To: Engineering
Subject: Kick-off, underwater rescue cutting ROV

Fire brigades, harbour rescue teams and small salvage firms buy diving equipment from our catalogue. They ask for a tethered underwater vehicle that can find a casualty, vehicle or wreck, take hold of the rope that traps it, and cut that rope. Today a diver does this, often in bad water. We plan on 100 vehicles a year.

What it must do:
- Work in sea and fresh water down to 250 m, sealed to IP68.
- Hold and cut steel wire rope up to 30 mm thick. If power or data fail, it must let go of the rope by itself.
- Bring up loose objects of up to 5 kg.
- Sweep its gripping tool through at least 80 degrees without turning the vehicle.
- Hold station in a current of 0.75 m/s from ahead or from the side.
- Show the pilot the view ahead, to both sides and astern. The forward view must tilt at least 70 degrees up and down, and show the tips of the gripping tool.
- Float within 2 kg of neutral and within 3 degrees of level, in the sea and in fresh water.
- Serve as a plain search vehicle with the cutting equipment left ashore.

Limits:
- At most 200 kg in air, lifted by a crane hook at one point.
- At most 1.6 m long, 850 mm wide and 850 mm high with the tool pointing ahead, so that it passes a 900 mm doorway and fits a van.

It must work with our existing console and tether. The tether brings 400 V DC, data on the same pair, and an earth. It supplies up to 5.3 kW, and crews haul on it, so its anchorage must bear 300 kg.

Crews service the vehicle themselves with hand tools, between call-outs. Processes and suppliers are open.

---

**What the brief comes to in numbers**

- Depth: 250 m is 25 bar. I size the dry housings for 45 bar.
- Current from the side: about 1.0 × 0.7 m of vehicle with a drag factor of 1.2 gives 0.5 × 1025 × 0.75² × 0.7 × 1.2 = 242 N.
- Tether: 300 kg is 2,950 N. Lift: 200 kg is 1,960 N.

**1. Saw the rope; don't shear it**

A 30 mm rope holds roughly 400 mm² of steel. Shearing that at about 1,000 MPa takes 400 kN, which at 120 bar needs a piston of 206 mm. A diamond disc needs only torque and time.

The disc must pass the whole rope before its gear head touches it. A 125 mm disc on a 52 mm head reaches (125 − 52) / 2 = 36.5 mm, enough until it is worn to 112 mm. A 114 mm disc would reach 31 mm, and fail once its radius had worn by more than 1 mm.

**2. One oil supply for four movements**

Jaws, swing, feed and disc could each have an electric drive, but that means four sealed motors on and beside the arm. Instead, one 1.5 kW oil-immersed motor drives a 2 cc pump that gives 5.6 l/min at 120 bar, or 1.1 kW of oil. Four valves stand under an oil-filled hood. A spring compensator keeps the oil 0.5 bar over the sea.

- **Disc:** a 1 cc motor at 110 bar gives 1.75 N m. Geared 2:1 with losses, that is about 2.8 N m at 2,570 rpm.
- **Feed:** a 20 mm bore at 5 bar pushes with 157 N, against 3.1 / 0.0625 = 50 N at the rim when the disc motor has the full 120 bar. A pressure switch stops the feed while the disc labours.
- **Swing:** the same cylinder pulls 236 mm² × 12 MPa = 2.8 kN. At 45 degrees the 50 mm crank has a 35 mm lever, which leaves 100 N m. Counterbalance valves let the arm yield when it is rammed.

**3. Jaws that hold under power and open without it**

A 25 mm piston at 80 bar, less 200 N of spring, pushes 3.7 kN. The links turn that into 74 N m per jaw, or 74 / 0.045 = 1.6 kN at the toothed pads. The jaws are 316; the replaceable pads are hardened 420.

Without current the jaw valve drains both sides and the spring opens the jaws. It still pushes about 90 N when they are open, against an estimated 50 N of seal friction. A spring that closed the jaws would grip without power, but would tie a dead vehicle to the wreck.

**4. Two modules, joined at one seam**

The upper module is a complete search vehicle. The skid below carries pump, valves, arm and two floats of its own. Eight joint plates hold them together; 16 M6 screws and two electric leads part them, and no oil line opens.

The frame is 15 mm HDPE sheet, which floats. Each kilogram of aluminium frame would weigh 0.62 kg in the sea and need 0.8 l more foam. Two aluminium bearers under the floor carry the arm, and a steel one stiffens it near the pump.

**5. Six equal thrusters**

Two thrusters ahead and one across would give an estimated 147 N sideways, short of 242 N. Four at 33 degrees to the keel give 4 × 147 × sin 33° = 320 N sideways and 493 N ahead, if they push as hard in reverse. Two vertical ones push an estimated 294 N against a 5 kg load's 49 N; how far it dips the bow from 0.78 m ahead of them is to be worked out.

Each has a 550 W motor with 0.7 N m, a 4:1 reducer and a 10 mm shaft in two 6000 bearings, for 2.4 N m at 1,750 rpm. The housings are oil filled, with a diaphragm in the tail, so the shaft seal never holds back the depth.

**6. Electronics in one dry tube**

One 160 mm tube between the decks holds the converters, the thrusters' drivers and the controller. Several small cans would need more seals and leads. The hot units sit on an aluminium shoe that spring plungers press into the bore. The tray draws out with the stern cap.

The 400 V connectors mate with no others. Where leads pass the bow ducts, clips hold them up under the float deck. Hoses arch over the valve box, with loops 80 mm behind their fittings as slack for swing and feed.

**7. Seeing the work, and balance**

The tilting camera sits in a slot of the top float and looks 51 degrees down at the jaw tips. Three fixed cameras cover the sides and stern.

Foam of 250 kg/m³ must stand 25 bar without creeping or soaking; its grade is still to be chosen and pressure tested. Five trim weights of 1.5 kg balance the arm; the two foremost come off for fresh water.

**How it is made**

At 100 sets a year I avoid moulds and dies.

- **HDPE plates and pylons:** routed. Window corners have at least 5.5 mm radius for a 10 mm cutter; edge threads are drilled in jigs.
- **Floats:** routed foam, painted.
- **Round housings and caps, shafts, bezels:** turned, with sealing and bearing seats in one chucking where they must be true.
- **Arm plates, jaws, manifold, cutter head, cradles:** milled.
- **Steel plate parts and pod tray:** laser cut; the tray and the tether bracket are then bent.
- **Propellers:** printed in PA12, since their twist suits no simple cutter set-up.
- **Bought:** motors, reducers, bearings, seals, valves, pump, camera and lamp modules, sonar, converters, connectors, disc.

**Order of assembly**

1. Build and leak-test thrusters, cans, pod, cylinders and cutter head on the bench.
2. Fit bearers, trim weights, pump, valve box and arm to the floor, then the skid sides with their floats, and the two cross bars.
3. Stack lattice deck, saddles, pod, the float deck with its cameras, lamps and four horizontal thrusters, and the lifting plate; then clamp the stack with four M10 rods.
4. Fit the vertical thrusters and the side plates, lay the leads, bolt down the top float, and fit the sonar on it.
5. Join the modules, fill with oil, bleed and trim.

For service, the disc changes with two spanners, at the latest when it is worn to 112 mm. The tether bracket unscrews from below to let the pod's tray out.

**Check against the brief**

| Target | Verdict |
|---|---|
| 1.6 m × 850 × 850 mm | Met: about 1.36 m × 736 × 736 mm, arm ahead |
| 200 kg | Not shown yet: the estimated 192 kg is only 4% under, so the parts are to be weighed before release |
| 250 m, IP68 | Sized for 45 bar; to be pressure tested. Life of the zinc anodes in the sea to be worked out |
| 30 mm rope | Reach met, by 6.5 mm with a new disc and until it is worn to 112 mm. Grip and cut to be tested |
| Lets go without power or data | If the link fails, the controller drops the valves and the jaws open as without current; both to be tested with a loaded rope |
| 5 kg objects | 21 N m puts 3.6 MPa on the swing bushes; the arm's own weight adds to it in air, so to be tested |
| 80 degree sweep | Met: 90 |
| Current of 0.75 m/s | Thrust estimated; to be tested with the tether out |
| Views, 70 degree tilt | Met: four cameras, 80 degrees each way. Jaw tips in view with the arm ahead and the saw drawn back; missed late in a cut, when the saw covers them; to be tested with the arm swung out. A fifth camera, low on the skid's bow, must show them then. Still to be worked out: a place from which it sees them past the arm at every swing, a fifth video channel, as the encoder's four are taken, and a third lead across the seam |
| Within 2 kg of neutral | Open: by estimate 188 l × 1.025 − 192 = 0.7 kg light in the sea, 1.4 kg heavy in fresh water with two weights off; 0.3% more mass would use up the rest, so each vehicle must be trimmed afloat |
| Within 3 degrees of level | Met by estimate with the arm ahead: about 1 in the sea, and 2.4 in fresh water, to be tried in a tank. Four weights off would put it about 5 down by the bow there, 4 more than in the sea; so only the two foremost come off, which by their levers leaves 1 + 0.36 × 4 = 2.4 degrees, and 189 − 187.6 = 1.4 kg heavy. Missed with the arm swung fully aside, when it heels by an estimated 5. Question to the buyer: may the vertical thrusters hold it level while the arm is aside? Unpowered, that takes two thirds more righting moment |
| Search without the skid | Not shown: its weight, lift and trim are to be worked out, then tested |
| One-point lift | Lifting plate: 980 N × 63 mm / 700 mm³ = 88 MPa, against about 205 at yield; sag of the HDPE decks and the angle at which it hangs to be tested |
| Tether, 300 kg | Bracket: 2,950 N × 47 mm / 1,500 mm³ = 92 MPa, pulled straight astern; upward and sideways pulls to be worked out, and the deck round it to be pull tested |
| 5.3 kW | Missed with everything at full rating: 3.6 kW / 0.95 + 1.5 kW leaves nothing to spare, even before the pump motor's losses. The controller must limit thrust while the pump runs; to be tested |
| Existing console and tether | To be tested together |
| Service by the crew | Met for disc, propellers and electronics tray, and for a thruster by exchange only. An opened one must be refilled with oil under vacuum, which is no job for hand tools; so each vehicle comes with a filled spare, swapped by two bands and a plug, at the price of one thruster; it takes over the old one's propeller, since three are left-handed and three right-handed |

Three points stay open. Swung fully to starboard, the shut jaws stand about 55 mm outside the frame. The swing has no angle sensor, so the pilot judges it by camera; one must be added at the king pin, to warn of that overhang. The printed propeller blades have thin edges that will chip on stones, and must be thickened.

The model that follows has neither the fifth camera nor more righting moment for the arm swung aside. The view of the jaws and that heel hold up its release.

design.py (build123d, millimetres) builds the pieces and their assembly, and ends with product, the parts list, where each made piece names the folder of its shop programs. Its other words: bodies: what moves as one, the first standing still; joins: how the copies of a body hold; joints: a tree, each at 0 in the pose drawn; stops: copies that meet at the end of a range; loops: pins that close a linkage; couples: gears, screws, belts and cables; springs: their two ends; cables: drawn only; order: each copy with the way it comes from, and how far; show: about six seconds of the product at work; yearly: how many are made in a year; spec: the ratings, loads, sizes and flows of such a product; drives: what moves each axis; tools: tool points with their payload; balances: it walks, flies, swims or balances. Part 1 of 6:

FILE: design.py
"""Underwater rescue cutting ROV: a six-thruster vehicle on a hydraulic skid whose arm holds a rope and saws through it.

x is to port, y aft, z up. Threads are drawn plain, at their major diameter. Those in metal that have no lock nut are set with threadlocker,
which also keeps the sea out of the threads in aluminium; the disc's nut and the bleed screws are only greased.
"""

import math
from contextlib import contextmanager
from itertools import groupby

from build123d import *


# ---------------------------------------------------------------- sizes

PITCH = {2.5: 0.45, 3: 0.5, 4: 0.7, 5: 0.8, 6: 1, 8: 1.25, 10: 1.5, 14: 2, 16: 2}  # ISO metric coarse
CLEAR = {2.5: 2.9, 3: 3.4, 4: 4.5, 5: 5.5, 6: 6.6, 8: 9, 10: 11}  # ISO 273 medium
CAP_HEAD = {2.5: 4.5, 3: 5.5, 4: 7, 5: 8.5, 6: 10, 8: 13}  # ISO 4762
SUNK_HEAD = 2.24  # ISO 10642 head over thread diameter
SLIP = 0.05  # comes off a shaft or spigot that slides into its bore
PRESS = 0.03  # added to a shaft or bush that is pressed in
SOFT_PRESS = 0.4  # added to a rubber grommet
SEAT = 0.01  # comes off the bore that a ball bearing is pressed into
CORD, SQUEEZED, GROOVE = 2, 1.5, 2.8  # O-ring cord, its gland's depth and width
SLIDING = 1.7  # the gland's depth where an O-ring slides: 15% of squeeze
PORT, LEAD_PORT, PORT_PITCH = 10, 14, 1  # M10 x 1 ports for leads and oil, M14 x 1 for a thruster's lead
POWER_PORT, POWER_PITCH, SMALL_PORT = 16, 1.5, 5  # M16 x 1.5 for a thruster's connector, M5 for small oil lines
SUPPLY_PORT = 18  # M18 x 1.5 for the 400 V connectors, which mate with no other
ANODE_D, ANODE_H, ANODE_TAP = 24, 12, 8  # zinc buttons on M5 screws

# Frame
PLATE, INNER = 15, 353  # plate thickness; half the width between the sides
EDGE_BREAK, WINDOW_R = 1.5, 5.5
SEAM_Z, FLOOR_Z, DECK_Z, ROOF_Z = 272, 20, 297, 523  # module seam; undersides of floor, lattice deck and float deck
FLOOR_TOP, DECK_TOP, ROOF_TOP = FLOOR_Z + PLATE, DECK_Z + PLATE, ROOF_Z + PLATE
SEAM_END, SIDE_END, ARCH_TOP, ARCH_R, ARCH_WEB, SHOULDER_R = 428, 512, 657, 3000, 28, 80
RAIL_BOTTOM, RAIL_TOP, SILL = 516, 545, 317
SKID_KNEE, LETTER_TOP, LETTER_FOOT = (467, 190), 247, 40
FLOOR_END, DECK_END, ROOF_END = 452, 466, 505
EDGE_SCREW = 35  # M5 into a plate's edge
FLOOR_SCREWS = [69 * k for k in range(-6, 7)]
DECK_SCREWS = [64 * k for k in range(-7, 8) if k]
ROOF_SCREWS = [way * (241 + 80 * k) for way in (-1, 1) for k in range(4)] + [-161, -104, 104, 188]
JOINT_Y, JOINT_SPAN, JOINT_RISE, JOINT_T = (-383, -136, 136, 383), 46, 12, 10
BAR_Y, BAR_SPAN, BAR_D, BAR_END_T = (-262, 262), 34, 16, 10
FOOT_Y, FOOT_SPAN, FOOT_W = (-381, 381), 34, 50
WEB_SCREWS, WEB_SCREW_Z = (-372, -279, -163, -82, 22, 168, 254, 355), 140  # along the skid's side, from its left end as one faces it
STAY_AT = ((322, 420, 0), (243, -115, 26))  # x, y, and the turn that sets a foot square to its web of the deck
STAY_D, STAY_FOOT, STAY_FLANGE, STAY_PCD = 12, 20, 4, 28
SPARE_HOLES = ((45, -342), (45, -364), (28, -403), (310, -426))  # in the lattice deck, for accessories
SIDE_HOLES = ((381, 288), (418, 288))  # spare, by an upper side's front joint
HOOP_Y, HOOP_HALF, HOOP_TOP, HOOP_D, HOOP_R = 405, 165, 228, 14, 45
BEARER_W, BEARER_T, BEARER_HALF, BEARER_SCREWS, STERN_BEARER = 40, 16, 345, (215, 333), 250
WEIGHT_L, WEIGHT_SPAN, WEIGHT_X, WEIGHT_ROWS, STERN_WEIGHT = 288, 90, 146, (205, 368), 416

# Floats
FLOAT_HALF, FLOAT_H, NOSE_R, FLOAT_EDGE_R, LIP_R, RIM_R = 351, 136, 92, 34, 10, 4
FLUTE_X, FLUTE_R, FLUTE_DEPTH = 186, 12, 3.5
WELL_R, SLOT_HALF, SLOT_END = 97, 56, -318
GRIPS, GRIP_X, GRIP_FLOOR = ((-418, -305), (210, 325)), 298, 28
FLOAT_BOLTS, BOLT_WELL, BOLT_WELL_DEPTH = ((-185, -342), (185, -342), (-268, 425), (268, 425)), 55, 30
FLOAT_PLATE_T, PLUG_WAY = 3, 18  # the way for the sonar's lead passes either of its plugs
SKID_FLOAT_W, SKID_FLOAT_L, SKID_FLOAT_H, SKID_FLOAT_R = 153, 874, 207, 22
HAND_ROOM, HAND_ROOM_Z, HAND_ROOM_W = (285, 380), 215, 25  # at each end of a skid float, for the fingers round the side's top rail
INSERT_D, INSERT_L = 16, 30
HANDLE_D, HANDLE_HALF, HANDLE_TOP, HANDLE_R, LIFT_T = 20, 62, 736, 32, 8

# Thrusters, measured from the tail
MOTOR_D, MOTOR_BORE, GEAR_BORE, TAIL_BORE = 56, 44, 45, 42
TAIL_L, TAIL_SPIGOT, TAIL_PCD, LEAD_AT = 9, 14, 50, 29
CUP_BORE, CUP_FLOOR, CUP_SEAT, CUP_SEAT_AT, CUP_AT, CUP_RIM, CUP_BEAD = 32, 3.5, 36, 16, 16, 2, 2.5  # the diaphragm's room; its rim as clamped and as moulded
CUP_RING_L, SNAP_BORE, SNAP_GROOVE, SNAP_T = 2.5, 33, 37.5, 1  # the ring that clamps the rim, and the snap ring behind it
CIRCLIP_T, CIRCLIP_GROOVE = 1.2, 27.2  # DIN 472, for a 6000 bearing's bore
SHIELD_AT, SHIELD_L, SHIELD_PCD, STATOR_L, REDUCER_L = 46, 12, 31, 60, 28
FRONT_SHIELD_L, STACK_GAP = 10, 1  # the gap ahead of the stator, and the room of each wave washer
STATOR_AT = SHIELD_AT + SHIELD_L
FRONT_SHIELD_AT = STATOR_AT + STATOR_L + STACK_GAP
REDUCER_AT = FRONT_SHIELD_AT + FRONT_SHIELD_L
NOSE_AT, HOUSING_END, NOSE_END = REDUCER_AT + REDUCER_L + STACK_GAP, 178, 242
REAR_BEARING_AT = NOSE_AT + 3
NOSE_THREAD, NOSE_SEAL, NOSE_TIP_D, NOSE_PCD, FRONT_BEARING_AT = 48, 49, 40, 30, 218
SENSOR_D, SENSOR_GAP, BOARD_T = 39, 7, 1.6
SPIDER_T, SPIDER_ARM, SPIDER_FOOT, SPIDER_FOOT_ANGLE = 6, 4, 23, 4.5
DUCT_D, DUCT_BORE, DUCT_AT, DUCT_L = 172, 164, 238, 74
PROP_D, PROP_PITCH, HUB_D, HUB_AT, HUB_L, PROP_SHAFT_D, PROP_SHAFT_END = 160, 140, 28, 256, 40, 10, 310
BLADE = ((10, 24, 8), (30, 44, 6), (55, 66, 4), (82, 66, 2.6))  # radius, chord, thickness
PYLON_H, PYLON_L, BANDS, BAND_W, BAND_T = 96, 104, (85, 142), 12, 0.7
TOE, TAIL_XY, LIFT_TAIL_Z = 33, (336, 198), 346  # horizontal thrusters' angle and tails; vertical thrusters' tails
LIFT_X = INNER - PYLON_H

# Cameras and lamps, for 45 bar: body, bore, its depth, length, bezel, window, its thickness, opening, screw circle, screw, count, mounting flat.
# The side cameras' acrylic windows are 1.25 times their bore across and bend with 10 MPa; the others are toughened glass.
CAN = {
    "Front camera": dict(d=72, bore=60, deep=108, long=124, bezel=88, window=66, thick=14, opening=54, pcd=79, screw=3, count=8, flat=0),
    "Front lamp": dict(d=50, bore=42, deep=27, long=70, bezel=68, window=48, thick=10, opening=44, pcd=60, screw=3, count=4, flat=24),
    "Side camera": dict(d=46, bore=32, deep=48, long=68, bezel=60, window=40, thick=12, opening=36, pcd=52, screw=2.5, count=6, flat=22),
    "Side lamp": dict(d=34, bore=24, deep=17, long=52, bezel=46, window=28, thick=6, opening=24, pcd=38, screw=2.5, count=6, flat=16),
}
BEZEL_T, CAN_FLANGE, CAN_MOUNT, RISER_H, PENETRATOR_L = 6, 9, 12, 15, 20
LAMP_X, SIDE_CAMERA_Y, SIDE_LAMP_XY, SIDE_LAMP_TOE = 243, -203, (350, 152), 20
STERN_CAMERA_X, STERN_LAMP_X = -70, 70
TILT_Y, TILT_Z, TILT_RANGE, CAMERA_NOSE = -420, 611, 80, 68
COLLAR_W, COLLAR_HALF, CHEEK_X, CHEEK_T, CHEEK_R, CHEEK_SPAN = 24, 44, 45, 10, 38, 36
TILT_CAN_L, TILT_WALL, TILT_PCD, TILT_MOTOR_D, TILT_MOTOR_L, TILT_SEAT_AT = 108, 14, 40, 36, 62, 45
TILT_WAY_D, TILT_WAY_Y, TILT_WAY_SINK = 20, 10.5, 2  # the oil's way past the gearmotor and under its face
SONAR_XY, GUARD_D, GUARD_H, GUARD_Z, GUARD_WALL = (-128, -436), 68, 80, 632, 4
SONAR_D, SONAR_H, SONAR_FLANGE, SONAR_PCD, SONAR_HEAD, SONAR_LID = 46, 68, 5, 53.5, 44, 6
BOOT_D, BOOT_L, BOOT_Z, BOOT_TURN = 13, 55, 36, 110  # the sonar's plug
COMPASS, COMPASS_XY, COMPASS_SPAN = (40, 60, 22), (-70, 235), 40  # clear of the motors and the converter
CLIP_DROP, CLIP_SCREW, CLIP_FOOT = 11, 11, 3

# Electronics pod
POD_D, POD_BORE, POD_SEAT, POD_L, POD_PCD = 160, 144, 145, 400, 153
POD_Z = (DECK_TOP + ROOF_Z) / 2
POD_FLANGE, POD_SPIGOT, POD_WALL, POD_RECESS, POD_PORT_R, POD_PORTS = 14, 22, 18, 126, 52, 12
POD_CORD, POD_SQUEEZED, POD_GROOVE, POD_GROOVES = 3.55, 2.8, 4.8, (3, 12)
SADDLE_T, SADDLE_Y, SADDLE_SEAT, TIE_X = 25, 125, 158, 95
TRAY_T, TRAY_L, TRAY_HALF, TRAY_FLANGE, TRAY_SCREW, TRAY_PLAY_HOLE = 4, 362, 71, (35, 30), (22, 20), 8.5
STANDOFF = 8
CONTROLLER, SWITCHER, BOARD_INSET = (100, 70), (100, 60), 4.5
TRAY_BOARDS = (("Controller board", CONTROLLER, 70), ("Switch board", SWITCHER, 145), ("Switch board", SWITCHER, 215))
CONTROLLER_PLUGS = {"supply": (-32, -26), "drivers": (-12, -26), "leak": (6, -26), "tilt": (26, -26), "valves": (-27, 26), "lamps": (-7, 26), "modem": (12, 26), "depth": (30, 26)}
SWITCH_PLUGS, SWITCH_OUTPUTS = {"supply": (-28, -21), "logic": (26, -22)}, [(10 * k - 35, 22) for k in range(8)]
SENSOR_PLUG = (0, -7)
MODULES = {"Main converter": (96, 140, 30), "Fuse block": (90, 22, 20), "Service converter": (80, 40, 20), "Motor driver": (26, 50, 16),
           "Tether modem": (44, 64, 22), "Serial server": (26, 64, 16), "Video encoder": (44, 64, 22), "Branch fuses": (38, 20, 14)}
MODULE_FOOT = 2.5
SHOE_MODULES = [("Main converter", 0, 103), ("Fuse block", 0, 186), ("Service converter", 0, 219), *[("Motor driver", x, y) for y in (266, 318) for x in (-27, 0, 27)]]
TRAY_MODULES = [("Tether modem", -38, 296), ("Serial server", 0, 296), ("Video encoder", 38, 296), ("Branch fuses", 49, 350)]
SHOE_HALF, SHOE_ENDS, SHOE_TAP, PILLAR_H, EARTH_AT, SHOE_EARTH_AT = 52, (22, 346), 6.5, 45, (0, -24), (-14, 27.5)
PILLARS = [(way * x, y) for x, y in ((24, 27), (44, 254), (44, 336)) for way in (-1, 1)]
PLUNGERS, PLUNGER_POST_D, PLUNGER_L, PLUNGER_OUT = ((0, 27), (0, 254)), 14, 19, 3
DRAWER, DRAWER_PLUG_L, DRAWER_SOCKET_L, DRAWER_NOSE, DRAWER_FOOT = (34, 28), 30, 24, (28, 22, 8), 4
DRAWER_GAP = 1.2  # between the drawer connector's housings, so that the caps bear on the tube alone
TETHER_Y, TETHER_T, TETHER_DROP = 420, 10, 52
NUT_ROOM = (BAR_SPAN + 26, 26, 12)  # keeps each of the tether's nut plates in place under the float: length, width, corner radius

# Oil supply
CAN_D, CAN_BORE, CAN_L, CAN_PCD, CAN_CAP, CAN_SPIGOT = 110, 94, 270, 102, 14, 12
CAN_BLEED_AT = 247  # in the free oil beyond the motor
CAN_Z, PUMP_XY, COMPENSATOR_XY, COMPENSATOR_L = FLOOR_TOP + 70, (-115, 310), (168, -35), 230
CRADLE_W, CRADLE_T, CRADLE_GROOVE, CRADLE_FEET = 70, 44, 2, ((-25, -15), (25, 15))
CRADLES = ((PUMP_XY[0] + 40, PUMP_XY[1], 90), (PUMP_XY[0] + CAN_L - 40, PUMP_XY[1], 90), (COMPENSATOR_XY[0], 30, 0), (COMPENSATOR_XY[0], 140, 0))
MANIFOLD, MANIFOLD_XY, STATIONS = (200, 130, 50), (-10, 75), (-60, -20, 20, 60)
GALLERY_Y, GALLERY_Z, WORK_X, WORK_Z, VALVE, STACK_H = 12, 14, 10, 34, (32, 84, 38), 20
TANK_X, TANK_HOLE, TANK_OUTLET_Y = 79.5, 6, -34  # the return's ways up into the hood and down out of it
HOOD_H, HOOD_WALL, HOOD_RIM, HOOD_FLANGE, GASKET_T, GASKET_SET = 80, 5, 12, 8, 1.5, 1.25

# Arm: heights over the floor, and reaches ahead of the swing axis
SWING_XY, SWING_RANGE, CRANK, SWING_RAM_Z = (-50, -350), 45, 50, 65
BASE_T, KING_D, KING_BUSH, SLEEVE_D, SLEEVE_FLANGE, SLEEVE_PCD, SLEEVE_L = 12, 30, 34, 44, 72, 58, 28
BUSH_FLANGE, BUSH_L = 3, 12
BLOCK_Z, BLOCK_TOP, TAIL_Z = FLOOR_TOP + BASE_T + BUSH_FLANGE, 98, 84
JAW_Z, RAIL_X, RAIL_Z, RAIL_D, FEED_Z, SAW_Z = 77, 38, 96, 14, 116, 180
MID_PLATE, FRONT_PLATE, ARM_PLATE_T, ARM_PLATE_R, RAIL_SEAT = 50, 266, 14, 37, 3
BLOCK_HALF, BLOCK_NECK, BLOCK_FLANGE = 35, 17, 14
BLOCK_SCREWS, BLOCK_DOWELS = [(way * 29, rise) for way in (-1, 1) for rise in (-12, 12.5)], [(-27, 0), (27, 0)]
RAM_D, RAM_BORE, RAM_FLOOR, RAM_L, RAM_THREAD, RAM_PORTS, EYE_T, PIN_D = 32, 20, 26, 150, 26, (31, 123), 12, 8
RAM_MOUTH, RAM_MOUTH_AT, ROD_WIPER, ROD_FLATS = 22, 119.5, (16, 3), 8
EYE_PIN, EYE_BORE, EYE_END, EYE_SEAT = 14, 16, 15, 22
GLAND_IN, GLAND_OUT, PISTON_L, ROD_D, ROD_L, ROD_THREAD, ROD_END = 22, 8, 30, 10, 161, 14, 36
SWING_PISTON = 62  # piston's rear face from the cylinder's eye, at mid stroke
ANCHOR = SWING_PISTON + PISTON_L + ROD_L + ROD_END
BASE_BOLTS = ((-30, 62), (34, 62), (34, ANCHOR + 26), (66, ANCHOR + 26), (-5, 170), (58, 170))  # the first four go into bearers
BARREL_D, BARREL_BORE, BARREL_FLOOR, BARREL_THREAD, BARREL_SPIGOT, BARREL_PORTS = 42, 25, 192, 36, 24, (197, 257)
BARREL_PILOT, BARREL_NUT_D, BARREL_NUT_T, BARREL_NUT_AT = 37, 50, 6.5, 7  # the ring nut lies sunk in the front plate
BARREL_DOWEL, BARREL_DOWEL_D, BARREL_DOWEL_IN = (0, -16.5), 5, 7  # it keeps the barrel's ports level
JAW_PISTON_L, JAW_PISTON_HEAD, JAW_BOSS = 50, 19, 18  # the opening spring lies round the boss
SPRING_D, SPRING_WIRE, SPRING_COILS, SPRING_FREE = 24, 2.5, 8, 72
JAW_GLAND_D, JAW_GLAND_L, JAW_ROD_D, JAW_STROKE = 28, 16, 12, 22
BARREL_MOUTH, BARREL_MOUTH_AT, JAW_WIPER, GUIDE_ROOT, GUIDE_AT, GUIDE_W = 26.5, 254, (18, 3.5), 21.9, 8, 4
JAW_NECK, JAW_NECK_L, JAW_FLATS, JAW_PILOT = 11, 26, 9, 2
WRIST_AT = FRONT_PLATE + ARM_PLATE_T
WRIST_D, WRIST_T, WRIST_BOSS, WRIST_L, WRIST_PCD = 72, 6, 50, 16, 63
FORK_AT, FORK_HALF, FORK_H, FORK_ROOT, FORK_SCREWS = WRIST_AT + WRIST_L, 18, 50, 9, (11, 11)
CROSS_PIN, ELBOW, PIVOT, CROSSHEAD_L = (10, 340), (42, 370), (13, 380), 18  # (outward, ahead)
PIVOT_D, PIVOT_BUSH, PIVOT_BUSH_L, PIVOT_BOSS = 12, 14, 15, 22
JAW_T, LINK_T, JAW_PLAY, TINE_AT, TINE_T = 29, 5, 0.3, 456, 7
JAW_BOTTOM = JAW_Z - (JAW_T + LINK_T) / 2
JAW_TOP = JAW_BOTTOM + JAW_T
CROSSHEAD_T, JAW_RAMP = JAW_T - LINK_T, (412, 440)  # crosshead and jaws lie between an upper and a lower link, centred on the rod
PAD_H, PAD_SCREWS = 26, ((19, 408), (19, 431))
SADDLE_AT, SADDLE_L, SADDLE_HALF, CLAMP_X, CLAMP_SCREWS, SLIDE_BUSH, SADDLE_WINDOW = 125, 75, 35, 31, (11, 29, 47, 65), 18, (26, 49)
FEED_BACK, RAM_STROKE = 25, RAM_L - GLAND_IN - RAM_FLOOR - PISTON_L
FEED_EYE = SADDLE_AT - ROD_L - PISTON_L - FEED_BACK - RAM_FLOOR
TUBE_D, TUBE_BORE, TUBE_AT, TUBE_END, TUBE_FLANGE, TUBE_PCD, TUBE_HOLES = 54, 46, 105, 322, 70, 62, (208, 245, 282)
SAW_MOTOR_D, SAW_MOTOR_L, SAW_SHAFT_D, SAW_SHAFT_BODY, SAW_SHAFT_AT = 52, 100, 10, 12, 143
COUPLING_AT, COUPLING_L = 124, 36
SPINDLE_AT, HEAD_D, HEAD_CAVITY, HEAD_BOTTOM, HEAD_SHOULDER, HEAD_TOP, HEAD_CROWN, HEAD_PCD = 365, 52, 40, -20, 2, 24, 26, 46  # heights from the drive tube's axis
PINION_R, WHEEL_R, TOOTH_END, PINION_BORE, WHEEL_BORE = 9, 18, 0.7, 6, 10  # 18 and 36 teeth of module 1, which end at 0.7 of their cones
DISC_D, DISC_BORE, DISC_T, DISC_RIM, DISC_TOP, SPINDLE_FLANGE = 125, 20, 1.6, (11, 2.2), -51, 40  # the disc stands 36.5 clear of the head, for a 30 rope until it is worn to 112
SPINDLE_FLANGE_T, SPINDLE_FLATS = 4, 36  # a thin spanner holds the flange while the disc is changed

UP, DOWN = (0, 0, 1), (0, 0, -1)
ON_BASE = (Align.CENTER, Align.CENTER, Align.MIN)
HANGING = (Align.CENTER, Align.CENTER, Align.MAX)
FLIP = Rot(180, 0, 0)


# ---------------------------------------------------------------- sketching and drilling

def outline(*corners, radius=0):
    """A closed outline. A corner's third number rounds it, or chamfers it if negative."""
    with BuildSketch(mode=Mode.PRIVATE) as sketch:
        Polygon(*[c[:2] for c in corners], align=None)
        for corner in corners:
            size = corner[2] if len(corner) > 2 else radius
            vertex = sketch.vertices().sort_by_distance((*corner[:2], 0))[0]
            if size > 0:
                fillet(vertex, size)
            elif size < 0:
                chamfer(vertex, -size)
    return sketch.sketch


def section(*corners):
    """The half section of a turned piece from (diameter, z) corners; a third number chamfers the corner."""
    return Plane.XZ * outline(*[(c[0] / 2, c[1], -c[2] if len(c) > 2 else 0) for c in corners])


def groove(d, root, z, width=GROOVE):
    """The corners of a groove from z upward."""
    return [(d, z), (root, z), (root, z + width), (d, z + width)]


def corners_of(sketch):
    """The vertices at which a sketch's outline is not smooth."""
    ends = [(edge @ t, edge % t) for edge in sketch.edges() for t in (0, 1)]
    meeting = lambda vertex: [way for point, way in ends if (point - Vector(vertex)).length < 1e-4]
    return [v for v in sketch.vertices() if meeting(v)[0].cross(meeting(v)[-1]).length > 0.02]


def rounded_box(width, length, radius):
    with BuildSketch(mode=Mode.PRIVATE) as sketch:
        RectangleRounded(width, length, radius)
    return sketch.sketch


def handed(corners, hand):
    return [(hand * x, *rest) for x, *rest in corners]


def both_sides(corners):
    """A half outline on the +x side, and its mirror image running back."""
    return [*corners, *[(-c[0], *c[1:]) for c in reversed(corners)]]


def facing(point, way):
    """A place on a face whose outward normal is way."""
    return Plane(point, z_dir=way).location


def circle_of(pcd, count, z=0, start=0, turn=Rot()):
    return [Rot(0, 0, start + 360 * k / count) * Pos(pcd / 2, 0, z) * turn for k in range(count)]


def radial(radius, z, angle=0):
    return Rot(0, 0, angle) * Pos(radius, 0, z) * Rot(0, 90, 0)


def drill(places, d, depth):
    with Locations(*places):
        Cylinder(d / 2, depth, align=HANGING, mode=Mode.SUBTRACT)


def tap(places, d, depth, pitch=None):
    """A blind thread, with its core hole three pitches deeper."""
    pitch = pitch or PITCH[d]
    drill(places, d, depth)
    drill(places, round(d - pitch, 1), depth + 3 * pitch)


def countersink(places, d, depth):
    drill(places, CLEAR[d], depth)
    with Locations(*places):
        Cone(d / 2, SUNK_HEAD * d / 2, (SUNK_HEAD - 1) * d / 2, align=HANGING, mode=Mode.SUBTRACT)


def side_port(place, d, wall):
    """A port through a round wall, with a spot face for the fitting's seal."""
    drill([place * Pos(0, 0, 5)], d + 5, 5)
    drill([place], d, wall)


def spanner_flats(across, start, end):
    """Two flats that face +x and -x."""
    with Locations((across, 0, start), (-across, 0, start)):
        Box(across, 2 * across, end - start, align=ON_BASE, mode=Mode.SUBTRACT)


def pocket(sketch, z, depth):
    """Cuts a sketch down from height z."""
    extrude(Pos(0, 0, z) * sketch, depth, dir=DOWN, mode=Mode.SUBTRACT)



def side_place(side):
    """A side plate's inner face: its x runs to the right as one faces it, its y up. side: -1 starboard, 1 port."""
    return Plane((side * INNER, 0, 0), x_dir=(0, side, 0), z_dir=(side, 0, 0)).location


def on_side(spots):
    return [Pos(x, z, PLATE) for x, z in spots]


def edge_holes(stations):
    return [facing((side * INNER, y, PLATE / 2), (side, 0, 0)) for side in (-1, 1) for y in stations]


def joint_screws(z):
    return [(y + way * JOINT_SPAN / 2, z) for y in JOINT_Y for way in (-1, 1)]


def upper_screws(side):
    """The M5 screws of an upper side plate: into the lattice deck, the float deck and the vertical thruster's pylon."""
    return [(y, DECK_Z + PLATE / 2) for y in DECK_SCREWS], [(side * y, ROOF_Z + PLATE / 2) for y in ROOF_SCREWS], [(0, LIFT_TAIL_Z + z) for z in BANDS]


FLOOR_ROW = [(y, FLOOR_Z + PLATE / 2) for y in FLOOR_SCREWS]
FOOT_ROW = [(y + way * FOOT_SPAN / 2, FLOOR_Z / 2) for y in FOOT_Y for way in (-1, 1)]
BAR_ROW = [(y + way * BAR_SPAN / 2, SEAM_Z - JOINT_RISE) for y in BAR_Y for way in (-1, 1)]
WEB_ROW = [(x, WEB_SCREW_Z) for x in WEB_SCREWS]


def arched(corners, top, radius):
    """An outline cut off by the side plate's arch, with round shoulders."""
    with BuildSketch(mode=Mode.PRIVATE) as sketch:
        add(outline(*both_sides(corners)))
        with Locations((0, ARCH_TOP - ARCH_R)):
            Circle(ARCH_R - (ARCH_TOP - top), mode=Mode.INTERSECT)
        fillet(sketch.vertices().sort_by(Axis.Y)[-2:], radius)
    return sketch.sketch


def make_starboard_side():
    truss = [[(-560, RAIL_TOP), (-366, RAIL_TOP), (-560, 665)], [(-319, RAIL_TOP), (-22, RAIL_TOP), (-204, 665), (-505, 665)],
             [(24, RAIL_TOP), (288, RAIL_TOP), (152, 665), (-156, 665)], [(330, RAIL_TOP), (560, RAIL_TOP), (560, 665), (180, 665)]]
    bay = [(15, RAIL_BOTTOM), (15, 410, 30), (98, SILL), (425, SILL, 10), (474, 350, 15), (478, RAIL_BOTTOM, 22)]
    with BuildSketch() as openings:
        for corners in truss:
            add(outline(*corners))
        add(arched([(SIDE_END - 36, RAIL_BOTTOM), (SIDE_END - 32, 700)], ARCH_TOP - ARCH_WEB, SHOULDER_R - 36), mode=Mode.INTERSECT)
        fillet(corners_of(openings), WINDOW_R)
        for way in (-1, 1):
            add(outline(*[(way * x, *rest) for x, *rest in bay], radius=WINDOW_R))
        add(outline((-54, SILL), (54, SILL), (0, 390), radius=WINDOW_R))
    with BuildPart() as plate:
        with BuildSketch():
            add(arched([(SEAM_END, SEAM_Z), (SIDE_END - 10, 332, 18), (SIDE_END + 4, 700)], ARCH_TOP, SHOULDER_R))
            add(openings.sketch, mode=Mode.SUBTRACT)
        extrude(amount=PLATE)
        chamfer(plate.faces().sort_by(Axis.Z)[-1].edges(), EDGE_BREAK)
        countersink(on_side(sum(upper_screws(-1), [])), 5, PLATE)
        countersink(on_side(joint_screws(SEAM_Z + JOINT_RISE)), 6, PLATE)
        drill(on_side(SIDE_HOLES), CLEAR[6], PLATE)
    return plate.part


def make_port_side():
    with BuildPart() as plate:
        add(make_starboard_side())
        mirror(about=Plane.YZ, mode=Mode.REPLACE)
    return plate.part


def make_skid_side():
    top, foot = LETTER_TOP, LETTER_FOOT
    truss = [[(-441, 188, 12), (-408, foot), (-364, foot), (-408, 256)], [(-381, top), (-220, top), (-343, 58)], [(-334, foot), (-156, foot), (-192, 254)],
             [(-171, top), (-37, top), (-139, 53)], [(-125, foot), (-14, foot), (39, top), (-9, top)],
             [(6, 55), (87, 55), (82, foot), (103, foot), (210, top), (66, top)], [(162, 106), (250, 106), (224, 220)], [(127, foot), (258, foot), (253, 80), (149, 80)],
             [(280, foot), (311, foot), (378, top), (250, top)], [(333, foot), (414, foot), (442, 188, 12), (416, top), (402, top)]]
    with BuildPart() as plate:
        with BuildSketch():
            add(outline(*both_sides([(SEAM_END + 2, 0, 12), (*SKID_KNEE, 25), (SEAM_END, SEAM_Z, 8)])))
            for corners in truss:
                add(outline(*corners, radius=WINDOW_R), mode=Mode.SUBTRACT)
        extrude(amount=PLATE)
        chamfer(plate.faces().sort_by(Axis.Z)[-1].edges(), EDGE_BREAK)
        countersink(on_side(FLOOR_ROW + FOOT_ROW), 5, PLATE)
        countersink(on_side(joint_screws(SEAM_Z - JOINT_RISE) + BAR_ROW + WEB_ROW), 6, PLATE)
    return plate.part


def under(spots):
    """Places on a plate's underside."""
    return [Pos(x, y, 0) * FLIP for x, y in spots]


def over(spots, z=PLATE):
    return [Pos(x, y, z) for x, y in spots]


def spot(place, x=0, y=0, z=0):
    """A point given in a place's own frame."""
    return tuple((place * Pos(x, y, z)).position)


CRADLE_PLACES = [Pos(x, y, CAN_Z) * Rot(0, 0, turn) for x, y, turn in CRADLES]
CRADLE_SCREWS = [spot(place, x, y)[:2] for place in CRADLE_PLACES for x, y in CRADLE_FEET]
MANIFOLD_FEET = [(x, y) for x in (-80, 80) for y in (-40, 40)]
MANIFOLD_SCREWS = [(MANIFOLD_XY[0] + x, MANIFOLD_XY[1] + y) for x, y in MANIFOLD_FEET]
FLOOR_BOLTS = [(SWING_XY[0] + x, SWING_XY[1] + y) for x, y in BASE_BOLTS]
BEARER_Y = (FLOOR_BOLTS[0][1], FLOOR_BOLTS[2][1], STERN_BEARER)
BEARER_HOLES = [way * x for way in (-1, 1) for x in BEARER_SCREWS]
BEARER_BOLTS = [(x, y) for y in BEARER_Y for x in BEARER_HOLES]
WEIGHTS = [(0, STERN_WEIGHT), *[(side * WEIGHT_X, y) for y in WEIGHT_ROWS for side in (-1, 1)]]
WEIGHT_HOLES = [(way * WEIGHT_SPAN / 2, 0) for way in (-1, 1)]
HOOP_FEET = [(-HOOP_HALF, HOOP_Y), (HOOP_HALF, HOOP_Y)]
TIES = [(x, y) for x in (-TIE_X, TIE_X) for y in (-SADDLE_Y, SADDLE_Y)]
STAYS = [(side * x, y) for x, y, _ in STAY_AT for side in (-1, 1)]
STAY_FEET = [Pos(side * x, y, PLATE) * Rot(0, 0, side * turn) for x, y, turn in STAY_AT for side in (-1, 1)]
STAY_SCREWS = circle_of(STAY_PCD, 4, STAY_FLANGE, 45)


def make_floor():
    x = SWING_XY[0]
    nose = [(x - 78, -FLOOR_END, 25), (x - 18, -645, 16), (x + 18, -645, 16), (x + 78, -FLOOR_END, 25)]
    windows = [[(x - 38, -470), (x + 38, -470), (x, -600)], [(-110, -378), (-110, -230), (-190, -230), (-190, -300)], [(-140, -402), (-215, -330), (-310, -330), (-310, -402)],
               [(20, -405), (180, -405), (20, -325)], [(50, -300), (180, -365), (180, -200), (50, -200)], [(-190, -190), (-95, -190), (-95, -30), (-190, -30)], [(60, -165), (180, -165), (180, -60), (60, -60)],
               *[[(way * 232, y), (way * 312, y), (way * 312, y + 170), (way * 232, y + 170)] for way in (-1, 1) for y in (-290, -85, 120)],
               [(-45, 200), (85, 200), (85, 385), (-45, 385)]]
    with BuildPart() as floor:
        with BuildSketch():
            add(outline((-INNER, -FLOOR_END + 14), (-INNER + 14, -FLOOR_END, 8), *nose, (INNER - 14, -FLOOR_END, 8), (INNER, -FLOOR_END + 14), (INNER, FLOOR_END - 14), (-INNER, FLOOR_END - 14)))
            for corners in windows:
                add(outline(*corners, radius=10), mode=Mode.SUBTRACT)
            with Locations(SWING_XY):
                Circle(SLEEVE_FLANGE / 2 + 1, mode=Mode.SUBTRACT)
        extrude(amount=PLATE)
        drill(over(CRADLE_SCREWS + FLOOR_BOLTS), CLEAR[6], PLATE)
        drill(over(MANIFOLD_SCREWS), CLEAR[8], PLATE)
        drill(over(HOOP_FEET), HOOP_D + 1, PLATE)
        countersink(over(BEARER_BOLTS), 6, PLATE)
        drill(over([(x + across, y) for x, y in WEIGHTS for across, _ in WEIGHT_HOLES]), 6, PLATE)
        tap(edge_holes(FLOOR_SCREWS), 5, EDGE_SCREW - PLATE + 2)
    return floor.part


def bearer(holes):
    """Carries a load on the floor out to the sides."""
    with BuildPart(mode=Mode.PRIVATE) as bar:
        Box(2 * BEARER_HALF, BEARER_W, BEARER_T, align=ON_BASE)
        drill(over([(x, 0) for x in sorted({*BEARER_HOLES, *holes})], BEARER_T), 6, BEARER_T)
    return bar.part


def make_arm_bearer():
    return bearer([x for x, _ in FLOOR_BOLTS[:4]])


def make_stern_bearer():
    return bearer([])


def make_trim_weight():
    """Five balance the arm: 192 kg on 188 l then float level and 0.7 kg light in the sea. Only the two foremost come off for fresh water."""
    with BuildPart() as weight:
        Box(WEIGHT_L, BEARER_W, BEARER_T, align=ON_BASE)
        countersink(over(WEIGHT_HOLES, BEARER_T), 6, BEARER_T)
    return weight.part


SKID_LEAD_XY = (0, 300)


def make_lattice_deck():
    windows = [[(300, -358), (300, -442), (150, -442, 12)], [(300, -230), (300, -322), (112, -425), (72, -425), (72, -340)], [(300, -105), (300, -195), (72, -305), (72, -215)],
               [(300, -70), (300, 105), (118, 13), (118, -160)], [(300, 140), (300, 255), (118, 164), (118, 49)], [(300, 295), (300, 378), (232, 345, 18), (232, 280, 18)],
               [(285, 410), (285, 447), (205, 440), (205, 395)], [(195, 243), (180, 425), (72, 425), (72, 180)]]
    with BuildPart() as deck:
        with BuildSketch():
            add(outline(*both_sides([(46, -DECK_END + 26, WINDOW_R), (46, -DECK_END), (INNER, -DECK_END), (INNER, DECK_END)])))
            for corners in windows:
                for way in (-1, 1):
                    add(outline(*[(way * x, *rest) for x, *rest in corners], radius=10), mode=Mode.SUBTRACT)
            with Locations(SKID_LEAD_XY):
                SlotOverall(90, 50, rotation=90, mode=Mode.SUBTRACT)  # way for the skid's leads
        extrude(amount=PLATE)
        drill(over(TIES), CLEAR[10], PLATE)
        drill([foot * Pos(0, 0, -STAY_FLANGE) * screw for foot in STAY_FEET for screw in STAY_SCREWS], 4, PLATE)
        drill(over(both_sides(SPARE_HOLES)), CLEAR[5], PLATE)
        tap(edge_holes(DECK_SCREWS), 5, EDGE_SCREW - PLATE + 2)
    return deck.part


def thruster_place(side, end):
    """A thruster's tail: z along its shaft, y toward its pylon. end: -1 bow, 1 stern, 0 vertical."""
    if not end:
        return Plane((side * LIFT_X, 0, LIFT_TAIL_Z), x_dir=(0, -side, 0), z_dir=UP).location
    way = Vector(-side * math.sin(math.radians(TOE)), end * math.cos(math.radians(TOE)), 0)
    return Plane((side * TAIL_XY[0], end * TAIL_XY[1], ROOF_Z - PYLON_H), x_dir=Vector(UP).cross(way), z_dir=way).location


def looking(x, y, z, heading):
    """The front face of a camera's or lamp's can: z is the way it looks, y is up. heading 0 is ahead, 90 to port."""
    return Pos(x, y, z) * Rot(0, 0, heading) * Plane.XZ.location


def can_height(kind):
    return ROOF_TOP + CAN[kind]["flat"] + (0 if kind == "Front lamp" else RISER_H)


FIXED_CANS = [*[("Front lamp", looking(side * LAMP_X, -ROOF_END + 4, can_height("Front lamp"), 0)) for side in (-1, 1)],
              *[("Side camera", looking(side * (FLOAT_HALF - BEZEL_T), SIDE_CAMERA_Y, can_height("Side camera"), side * 90)) for side in (-1, 1)],
              *[("Side lamp", looking(side * SIDE_LAMP_XY[0], SIDE_LAMP_XY[1], can_height("Side lamp"), side * (90 - SIDE_LAMP_TOE))) for side in (-1, 1)],
              ("Side camera", looking(STERN_CAMERA_X, ROOF_END - BEZEL_T, can_height("Side camera"), 180)),
              ("Side lamp", looking(STERN_LAMP_X, ROOF_END - BEZEL_T, can_height("Side lamp"), 180))]
LEAD_DROP = {"Front lamp": 150, "Side camera": 50, "Side lamp": 50}  # from a can's back to the hole that its lead goes down, well behind the bow ducts


CAN_SCREWS = [spot(place, z=CAN_MOUNT - CAN[kind]["long"])[:2] for kind, place in FIXED_CANS]
LEAD_HOLES = [spot(place, z=-CAN[kind]["long"] - LEAD_DROP[kind])[:2] for kind, place in FIXED_CANS]
TILT_LEAD_XY = (CHEEK_X + CHEEK_T + TILT_CAN_L + TAIL_L - LEAD_AT, TILT_Y)
SONAR_LEAD_XY = (FLOAT_BOLTS[0][0] + PLUG_WAY, FLOAT_BOLTS[0][1])
COMPASS_SCREWS, COMPASS_LEAD_XY = [(0, way * COMPASS_SPAN / 2) for way in (-1, 1)], (COMPASS_XY[0], COMPASS_XY[1] + 95)
# Clips hold the leads under the deck where they pass the bow thrusters: x, y and the way that the lead runs
CLIP_SPOTS = {"starboard lamp": (-150, -281, 0), "port lamp": (150, -281, 180), "starboard camera": (-165, -235, -35), "port camera": (165, -235, 215),
              "tilt": (100, -365, 135), "sonar": (-118, -318, 26)}
CLIPS = {name: Pos(x, y, ROOF_Z) * Rot(0, 0, turn) * FLIP for name, (x, y, turn) in CLIP_SPOTS.items()}
PYLON_SCREWS = [spot(thruster_place(side, end), z=z)[:2] for side in (-1, 1) for end in (-1, 1) for z in BANDS]
CHEEK_SCREWS = [(side * (CHEEK_X + CHEEK_T / 2), TILT_Y + way * CHEEK_SPAN / 2) for side in (-1, 1) for way in (-1, 1)]
TETHER_NUTS = [(0, TETHER_Y + y) for y in (-95, -35)]  # two more bar ends lie on the deck as nut plates
TETHER_SCREWS = [(way * BAR_SPAN / 2, y) for _, y in TETHER_NUTS for way in (-1, 1)]


def make_float_deck():
    well = DUCT_D / 2 + 2
    half = [(CHEEK_X, SLOT_END + 20, 20), (CHEEK_X, TILT_Y - 40, 4), (54, TILT_Y - 50, WINDOW_R), (54, -ROOF_END), (112, -ROOF_END), (128, -ROOF_END + 30, WINDOW_R), (195, -ROOF_END + 30, WINDOW_R), (195, -ROOF_END),
            (LAMP_X - 29, -ROOF_END), (LAMP_X - 29, -ROOF_END + 16, WINDOW_R), (LAMP_X + 29, -ROOF_END + 16, WINDOW_R), (LAMP_X + 29, -ROOF_END), (INNER, -ROOF_END),
            (INNER, -well), (LIFT_X - well, -well, well - 1), (LIFT_X - well, well, well - 1), (INNER, well), (INNER, ROOF_END)]
    with BuildPart() as deck:
        extrude(outline(*both_sides(half)), PLATE, dir=UP)
        drill(over(LEAD_HOLES + [TILT_LEAD_XY, COMPASS_LEAD_XY]), 24, PLATE)
        drill(over([SONAR_LEAD_XY]), PLUG_WAY, PLATE)
        drill(over([spot(clip, y=CLIP_SCREW)[:2] for clip in CLIPS.values()]), 4, PLATE)
        drill(over(TIES), CLEAR[10], PLATE)
        drill(over(FLOAT_BOLTS), CLEAR[8], PLATE)
        drill(over(CAN_SCREWS + CHEEK_SCREWS + [spot(Pos(*COMPASS_XY), *xy)[:2] for xy in COMPASS_SCREWS]), CLEAR[5], PLATE)
        countersink(over(PYLON_SCREWS), 5, PLATE)
        countersink(over(STAYS), 6, PLATE)
        drill(over(TETHER_SCREWS), CLEAR[6], PLATE)
        tap(edge_holes(ROOF_SCREWS), 5, EDGE_SCREW - PLATE + 2)
    return deck.part


def make_foot_block():
    with BuildPart() as block:
        extrude(outline((0, -FOOT_W / 2), (60, -FOOT_W / 2, 10), (60, FOOT_W / 2, 10), (0, FOOT_W / 2)), FLOOR_Z, dir=UP)
        tap([facing((0, way * FOOT_SPAN / 2, FLOOR_Z / 2), (-1, 0, 0)) for way in (-1, 1)], 5, EDGE_SCREW - PLATE + 2)
    return block.part


def make_joint_plate():
    with BuildPart() as plate:
        with BuildSketch():
            RectangleRounded(JOINT_SPAN + 24, 2 * JOINT_RISE + 20, 6)
        extrude(amount=JOINT_T)
        drill(over([(x * JOINT_SPAN / 2, y * JOINT_RISE) for x in (-1, 1) for y in (-1, 1)], JOINT_T), 6, JOINT_T)
    return plate.part


BAR_L = 2 * (INNER - BAR_END_T)


def make_cross_bar():
    with BuildPart() as bar:
        Cylinder(BAR_D / 2, BAR_L, align=ON_BASE)
        tap([FLIP, Pos(0, 0, BAR_L)], 8, 18)
    return bar.part


def make_bar_end():
    with BuildPart() as end:
        with BuildSketch():
            SlotOverall(BAR_SPAN + 22, 22)
        extrude(amount=BAR_END_T)
        drill(over([(-BAR_SPAN / 2, 0), (BAR_SPAN / 2, 0)], BAR_END_T), 6, BAR_END_T)
        countersink([Pos(0, 0, BAR_END_T)], 8, BAR_END_T)
    return end.part


STAY_L = ROOF_Z - DECK_TOP - STAY_FOOT


def make_deck_stay():
    with BuildPart() as stay:
        revolve(section((0, -9), (6, -9, 0.6), (6, -2), (4.6, -2), (4.6, 0), (STAY_D, 0, 0.5), (STAY_D, 12), (8, 17), (8, 19), (STAY_D, 24), (STAY_D, STAY_L, 0.5), (0, STAY_L)), Axis.Z)
        tap([Pos(0, 0, STAY_L)], 6, 14)
    return stay.part


def make_stay_foot():
    with BuildPart() as foot:
        revolve(section((6, 0), (36, 0, 0.5), (36, STAY_FLANGE, 0.5), (20, STAY_FLANGE), (16, STAY_FOOT), (6, STAY_FOOT)), Axis.Z)
        drill(STAY_SCREWS, CLEAR[4], STAY_FLANGE)
    return foot.part


def bent_u(half, top, radius, d):
    """A round bar bent to a U that stands on z = 0."""
    with BuildPart(mode=Mode.PRIVATE) as bar:
        with BuildLine(Plane.XZ) as path:
            FilletPolyline((-half, 0), (-half, top), (half, top), (half, 0), radius=radius)
        with BuildSketch():
            with Locations((-half, 0)):
                Circle(d / 2)
        sweep(path=path.wire())
    return bar.part


HOOP_FOOT, HOOP_THREAD = 4, 50  # the legs' ends over the ground, and their threads


def make_guard_hoop():
    return bent_u(HOOP_HALF, HOOP_TOP - HOOP_FOOT, HOOP_R, HOOP_D)


def make_lifting_handle():
    return bent_u(HANDLE_HALF, HANDLE_TOP - ROOF_TOP - HANDLE_D / 2, HANDLE_R, HANDLE_D)

def make_lifting_plate():
    with BuildPart() as plate:
        with BuildSketch():
            RectangleRounded(2 * TIE_X + 36, 2 * SADDLE_Y + 36, 18)
            with Locations((-68, 0), (68, 0)):
                RectangleRounded(50, 170, 20, mode=Mode.SUBTRACT)
        extrude(amount=LIFT_T)
        drill(over(TIES, LIFT_T), CLEAR[10], LIFT_T)
        drill(over([(0, -HANDLE_HALF), (0, HANDLE_HALF)], LIFT_T), HANDLE_D + 0.4, LIFT_T)
    return plate.part


TETHER_W, TETHER_FOOT, TETHER_LEG, TETHER_BEND_R, TETHER_HOLE = 90, 110, 78, 20, 20


def make_tether_bracket():
    t, drop, r = TETHER_T, TETHER_LEG, TETHER_BEND_R
    with BuildPart() as bracket:
        profile = outline((-TETHER_FOOT, 0), (t, 0, r + t), (t, -drop), (0, -drop), (0, -t, r), (-TETHER_FOOT, -t))
        extrude(Plane.YZ * profile, TETHER_W / 2, both=True)
        drill(over([(x, y - TETHER_Y) for x, y in TETHER_SCREWS], 0), CLEAR[6], t)
        drill([facing((0, t, -TETHER_DROP), (0, 1, 0))], TETHER_HOLE + 0.5, t)
    return bracket.part


# ---------------------------------------------------------------- floats

TILT_BAY = ((33, 20), (21, 31))  # half width and rise of its two steps
BOOT_GROOVE, BOOT_GROOVE_DEPTH = (104, 16), 14  # the sonar's plug lies in it


def tunnel(place, radius, length):
    """A round-topped bay along -z of a place, open to the float's underside."""
    with BuildPart(mode=Mode.PRIVATE) as bay:
        with Locations((0, radius, -length)):
            Box(2 * radius, FLOAT_H, length + 25, align=(Align.CENTER, Align.MAX, Align.MIN))
        fillet([e for e in bay.edges() if e.center().Y > radius - FLOAT_H + 1 and e.center().Z < 24], radius - 0.5)
    add(Pos(0, 0, -ROOF_TOP) * place * bay.part, mode=Mode.SUBTRACT)


def bay(place, half, rise, length):
    """A flat-topped bay along -z of a place, open to the float's underside."""
    with BuildPart(mode=Mode.PRIVATE) as room:
        with Locations((0, rise, -length)):
            Box(2 * half, FLOAT_H, length + 12, align=(Align.CENTER, Align.MAX, Align.MIN))
        fillet(room.edges().filter_by(Axis.Y).sort_by(Axis.Z)[:2], 11)
    add(Pos(0, 0, -ROOF_TOP) * place * room.part, mode=Mode.SUBTRACT)


def make_top_float():
    out, lean = FLOAT_HALF + 20, ROOF_END + 20
    with BuildPart() as foam:
        extrude(Plane.YZ * outline(*both_sides([(ROOF_END, 0), (ROOF_END, FLOAT_H, NOSE_R)])), FLOAT_HALF, both=True)
        fillet([e for e in foam.edges() if abs(e.center().X) > FLOAT_HALF - 1 and e.center().Z > 1], FLOAT_EDGE_R)
        pocket(outline(*both_sides([(SLOT_HALF, -lean), (SLOT_HALF, SLOT_END, 35)])), FLOAT_H, FLOAT_H)
        for side in (-1, 1):
            well = [(out, -WELL_R), (LIFT_X - WELL_R, -WELL_R, WELL_R - 1), (LIFT_X - WELL_R, WELL_R, WELL_R - 1), (out, WELL_R)]
            pocket(outline(*[(side * x, *rest) for x, *rest in well]), FLOAT_H, FLOAT_H)
            for near, far in GRIPS:
                pocket(outline((side * out, near), (side * GRIP_X, near, 24), (side * GRIP_X, far, 24), (side * out, far)), FLOAT_H, FLOAT_H - GRIP_FLOOR)
        lips = [e for e in foam.edges() if is_lip(foam.part, e)]
        fillet(lips, LIP_R)
        pocket(rounded_box(30, 2 * HANDLE_HALF + 30, 14), FLOAT_H, FLOAT_H)
        fillet(foam.edges(Select.LAST).group_by(Axis.Z)[-1], RIM_R)
        drill(over(FLOAT_BOLTS, FLOAT_H), BOLT_WELL, BOLT_WELL_DEPTH)
        fillet([e for e in foam.edges(Select.LAST) if e.bounding_box().min.Z > FLOAT_H - BOLT_WELL_DEPTH + 1 and is_lip(foam.part, e)], RIM_R)
        with Locations(*[Pos(side * FLUTE_X, 0, FLOAT_H + FLUTE_R - FLUTE_DEPTH) * Rot(90, 0, 0) for side in (-1, 1)]):
            Cylinder(FLUTE_R, 2 * lean, mode=Mode.SUBTRACT)
        drill(over(FLOAT_BOLTS, FLOAT_H), CLEAR[10], FLOAT_H)
        drill(over([SONAR_LEAD_XY], FLOAT_H), PLUG_WAY, FLOAT_H)
        pocket(Pos(*SONAR_XY) * Rot(0, 0, BOOT_TURN) * Pos(BOOT_GROOVE[0] / 2, 0) * rounded_box(*BOOT_GROOVE, 7), FLOAT_H, BOOT_GROOVE_DEPTH)
        drill(over([SONAR_XY], FLOAT_H), GUARD_D + 1, ROOF_TOP + FLOAT_H - GUARD_Z)
        drill(over([SONAR_XY], GUARD_Z - ROOF_TOP), INSERT_D + 0.2, INSERT_L)
        # Room for the lifting plate, the tether's nut plates, the cans, the tilt drive, the camera's lead and the compass
        pocket(rounded_box(2 * TIE_X + 44, 2 * SADDLE_Y + 44, 20), LIFT_T + 1, LIFT_T + 1)
        drill(under(TIES), 32, 26)
        for xy in TETHER_NUTS:
            pocket(Pos(*xy) * rounded_box(*NUT_ROOM), BAR_END_T + 1, BAR_END_T + 1)
        for kind, place in FIXED_CANS:
            tunnel(place, CAN[kind]["bezel"] / 2 + 3, CAN[kind]["bezel"] / 2 + 12)
            bay(place, CAN[kind]["d"] / 2 + 1, CAN[kind]["d"] / 2 + 1, CAN[kind]["long"] + PENETRATOR_L + 14)
            bay(place, 13, 6, CAN[kind]["long"] + LEAD_DROP[kind] + 16)
        for half, rise in TILT_BAY:
            bay(looking(CHEEK_X, TILT_Y, TILT_Z, -90), half, rise, CHEEK_T + TILT_CAN_L + 30)
        bay(looking(-CHEEK_X, TILT_Y, TILT_Z, 90), 14, 14, CHEEK_T + 18)
        bay(looking(0, SLOT_END, TILT_Z, 0), 14, 14, 36)
        pocket(Pos(*COMPASS_XY) * rounded_box(COMPASS[0] + 10, COMPASS[1] + 14, 12), COMPASS[2] + 2, COMPASS[2] + 2)
        bay(looking(*COMPASS_XY, ROOF_TOP, 0), 13, COMPASS[2] + 2, COMPASS_LEAD_XY[1] - COMPASS_XY[1] + 16)
    return foam.part


def is_lip(part, edge):
    """Whether an edge is an outside corner over the float's underside that is still sharp."""
    faces, middle = [f for f in part.faces() if edge in f.edges()], edge @ 0.5
    if middle.Z < GRIP_FLOOR + 1 or len(faces) < 2:
        return False
    return faces[0].normal_at(middle).dot(faces[1].normal_at(middle)) < 0.9


def skid_float(side):
    """Its outer face lies on z = 0, in the side plate's frame."""
    with BuildPart() as foam:
        with Locations((0, FLOOR_TOP, 0)):
            Box(SKID_FLOAT_L, SKID_FLOAT_H, SKID_FLOAT_W, align=(Align.CENTER, Align.MIN, Align.MAX))
        fillet([e for e in foam.edges() if e.center().Y > FLOOR_TOP + 1], SKID_FLOAT_R)
        drill(over(WEB_ROW, 0), INSERT_D + 0.2, INSERT_L)
        near, far = HAND_ROOM
        for way in (-1, 1):
            pocket(outline(*handed([(near, SEAM_Z), (near, HAND_ROOM_Z, 12), (far, HAND_ROOM_Z, 12), (far, SEAM_Z)], way)), 0, HAND_ROOM_W)
        if side > 0:  # bays for the compensator and the pump unit
            bay = outline((-215, 0), (-215, 92, 14), (-60, 92, 14), (-60, 172, 14), (385, 172, 14), (385, 0))
            pocket(bay, 36 - SKID_FLOAT_W, 36)
    return foam.part


def make_starboard_float():
    return skid_float(-1)


def make_port_float():
    return skid_float(1)


def make_float_plate():  # spreads a bolt's load over the foam; the notch passes the sonar's lead
    with BuildPart() as plate:
        with BuildSketch():
            Circle(BOLT_WELL / 2 - 1.5)
            Circle(CLEAR[8] / 2, mode=Mode.SUBTRACT)
            with Locations((BOLT_WELL / 2, 0)):
                SlotOverall(BOLT_WELL - PLUG_WAY, PLUG_WAY, mode=Mode.SUBTRACT)
        extrude(amount=FLOAT_PLATE_T)
    return plate.part


def make_float_insert():
    with BuildPart() as insert:
        keys = [corner for z in (-22, -12) for corner in groove(INSERT_D, INSERT_D - 3, z, 3)]
        revolve(section((0, -INSERT_L), (INSERT_D, -INSERT_L, 1), *keys, (INSERT_D, 0, 0.5), (0, 0)), Axis.Z)
        tap([Pos()], 6, 18)
    return insert.part


# ---------------------------------------------------------------- thruster

TAIL_SCREWS = circle_of(TAIL_PCD, 6, 3, 30, FLIP)
TAIL_RING_AT, SNAP_AT = TAIL_L + 3, CUP_SEAT_AT + CUP_RIM + CUP_RING_L


def make_tail_cap():  # the sea reaches the diaphragm through the middle hole, where a pin gauges the oil's level
    spigot, end = TAIL_BORE - SLIP, TAIL_L + TAIL_SPIGOT
    with BuildPart() as cap:
        revolve(section((4, 0), (18, 0), (42, 3), (MOTOR_D, 3, 0.8), (MOTOR_D, TAIL_L), (spigot, TAIL_L), *groove(spigot, TAIL_BORE - 2 * SQUEEZED, TAIL_RING_AT),
                        (spigot, end, 0.8), (CUP_SEAT, end, 0.3), *groove(CUP_SEAT, SNAP_GROOVE, SNAP_AT - 0.1, SNAP_T + 0.1)[::-1],
                        (CUP_SEAT, CUP_SEAT_AT), (CUP_BORE, CUP_SEAT_AT, 0.3), (CUP_BORE, CUP_FLOOR), (4, CUP_FLOOR)), Axis.Z)
        drill(TAIL_SCREWS, CLEAR[2.5], TAIL_L - 3)
    return cap.part


def make_diaphragm_ring():  # it clamps the diaphragm's rim, and bears on a snap ring
    low, d = CUP_SEAT_AT + CUP_RIM, CUP_SEAT - 2 * SLIP
    with BuildPart() as ring:
        revolve(section((CUP_BORE, low, 0.3), (d, low, 0.3), (d, SNAP_AT), (CUP_BORE, SNAP_AT)), Axis.Z)
    return ring.part


LEAD_FACE, FILL_FACE = radial(MOTOR_D / 2 - 1.5, LEAD_AT), radial(MOTOR_D / 2 - 1, LEAD_AT, 90)


def close_tail(port):
    """The holes that a housing has for its tail cap, its lead and its fill valve."""
    tap([Pos(0, 0, TAIL_L - 3) * place for place in TAIL_SCREWS], 2.5, 7)
    side_port(LEAD_FACE, port, 8)
    side_port(FILL_FACE, SMALL_PORT, 8)


def make_thruster_housing():
    """Each shield has a shoulder of its own, so the stator's length sets no other size."""
    seams = [corner for z in (45, 74) for corner in groove(MOTOR_D, MOTOR_D - 1, z, 1)]
    with BuildPart() as housing:
        revolve(section((TAIL_BORE, TAIL_L, 0.8), (MOTOR_D, TAIL_L, 0.4), *seams, (MOTOR_D, HOUSING_END, 0.4), (NOSE_SEAL, HOUSING_END, 0.8), (NOSE_SEAL, NOSE_AT + 11), (NOSE_THREAD, NOSE_AT + 11),
                        (NOSE_THREAD, NOSE_AT), (NOSE_SEAL, NOSE_AT), (NOSE_SEAL, NOSE_AT - 4), (GEAR_BORE, NOSE_AT - 4, 0.8), (GEAR_BORE, FRONT_SHIELD_AT),
                        (MOTOR_BORE, FRONT_SHIELD_AT), (MOTOR_BORE, SHIELD_AT), (TAIL_BORE, SHIELD_AT)), Axis.Z)
        close_tail(LEAD_PORT)
    return housing.part


LEAD_WAY, SHIELD_FLOOR = 6, 3


def make_end_shield():  # the rear 608 bearing floats in it, on a wave washer
    d, hub, seat = MOTOR_BORE - SLIP, SHIELD_L - 1, 22 + 3 * SEAT
    with BuildPart() as shield:
        revolve(section((17, 0), (d, 0, 0.5), (d, SHIELD_L, 0.5), (39, SHIELD_L), (39, hub), (seat, hub, 0.4), (seat, SHIELD_FLOOR), (17, SHIELD_FLOOR)), Axis.Z)
        drill(circle_of(SHIELD_PCD, 2, 0, 0, FLIP), 2.5, hub)
        drill(circle_of(SHIELD_PCD, 2, 0, 90, FLIP), LEAD_WAY, hub)
    return shield.part


def make_front_shield():  # its 608 bearing locates the rotor
    d, floor = GEAR_BORE - SLIP, FRONT_SHIELD_L - SHIELD_FLOOR
    with BuildPart() as shield:
        revolve(section((22 - SEAT, 0, 0.4), (d, 0, 0.2), (d, FRONT_SHIELD_L, 0.5), (18, FRONT_SHIELD_L), (18, floor), (22 - SEAT, floor)), Axis.Z)
        drill(circle_of(SHIELD_PCD, 2, FRONT_SHIELD_L, 90), LEAD_WAY, FRONT_SHIELD_L)  # for the oil
    return shield.part


ROTOR_SHAFT = (SHIELD_AT - 1, STATOR_AT - 1, FRONT_SHIELD_AT, REDUCER_AT + 11)  # end, shoulder, shoulder, end


def make_rotor_shaft():
    a, b, c, d = ROTOR_SHAFT
    with BuildPart() as shaft:
        revolve(section((0, a), (8, a, 0.4), (8, b), (12, b, 0.4), (12, c, 0.4), (8, c), (8, d, 0.4), (0, d)), Axis.Z)
        flat_on(8, REDUCER_AT, d)
    return shaft.part


NOSE_RING_AT, NOSE_CLIP_AT = HOUSING_END - 5, REAR_BEARING_AT - CIRCLIP_T - 0.1  # the circlip takes the thrust astern


def make_thruster_nose():
    land, seat = NOSE_SEAL - SLIP, FRONT_BEARING_AT + 8
    with BuildPart() as nose:
        revolve(section((26 - SEAT, NOSE_AT, 0.5), (NOSE_THREAD, NOSE_AT, 1), (NOSE_THREAD, NOSE_AT + 8), (45.5, NOSE_AT + 8), (45.5, NOSE_AT + 12), (land, NOSE_AT + 12, 0.6), *groove(land, NOSE_SEAL - 2 * SQUEEZED, NOSE_RING_AT),
                        (land, HOUSING_END), (MOTOR_D, HOUSING_END, 0.4), (MOTOR_D, HOUSING_END + 6), (NOSE_TIP_D, NOSE_END - 6), (NOSE_TIP_D, NOSE_END, 0.4),
                        (19, NOSE_END, 0.5), (19, NOSE_END - 7), (16, NOSE_END - 7), (16, seat + 3), (21, seat + 3), (21, seat), (26 - SEAT, seat),
                        *groove(26 - SEAT, CIRCLIP_GROOVE, NOSE_CLIP_AT - 0.1, CIRCLIP_T + 0.1)[::-1]), Axis.Z)
        tap(circle_of(NOSE_PCD, 4, NOSE_END, 45), 3, 7)
    return nose.part
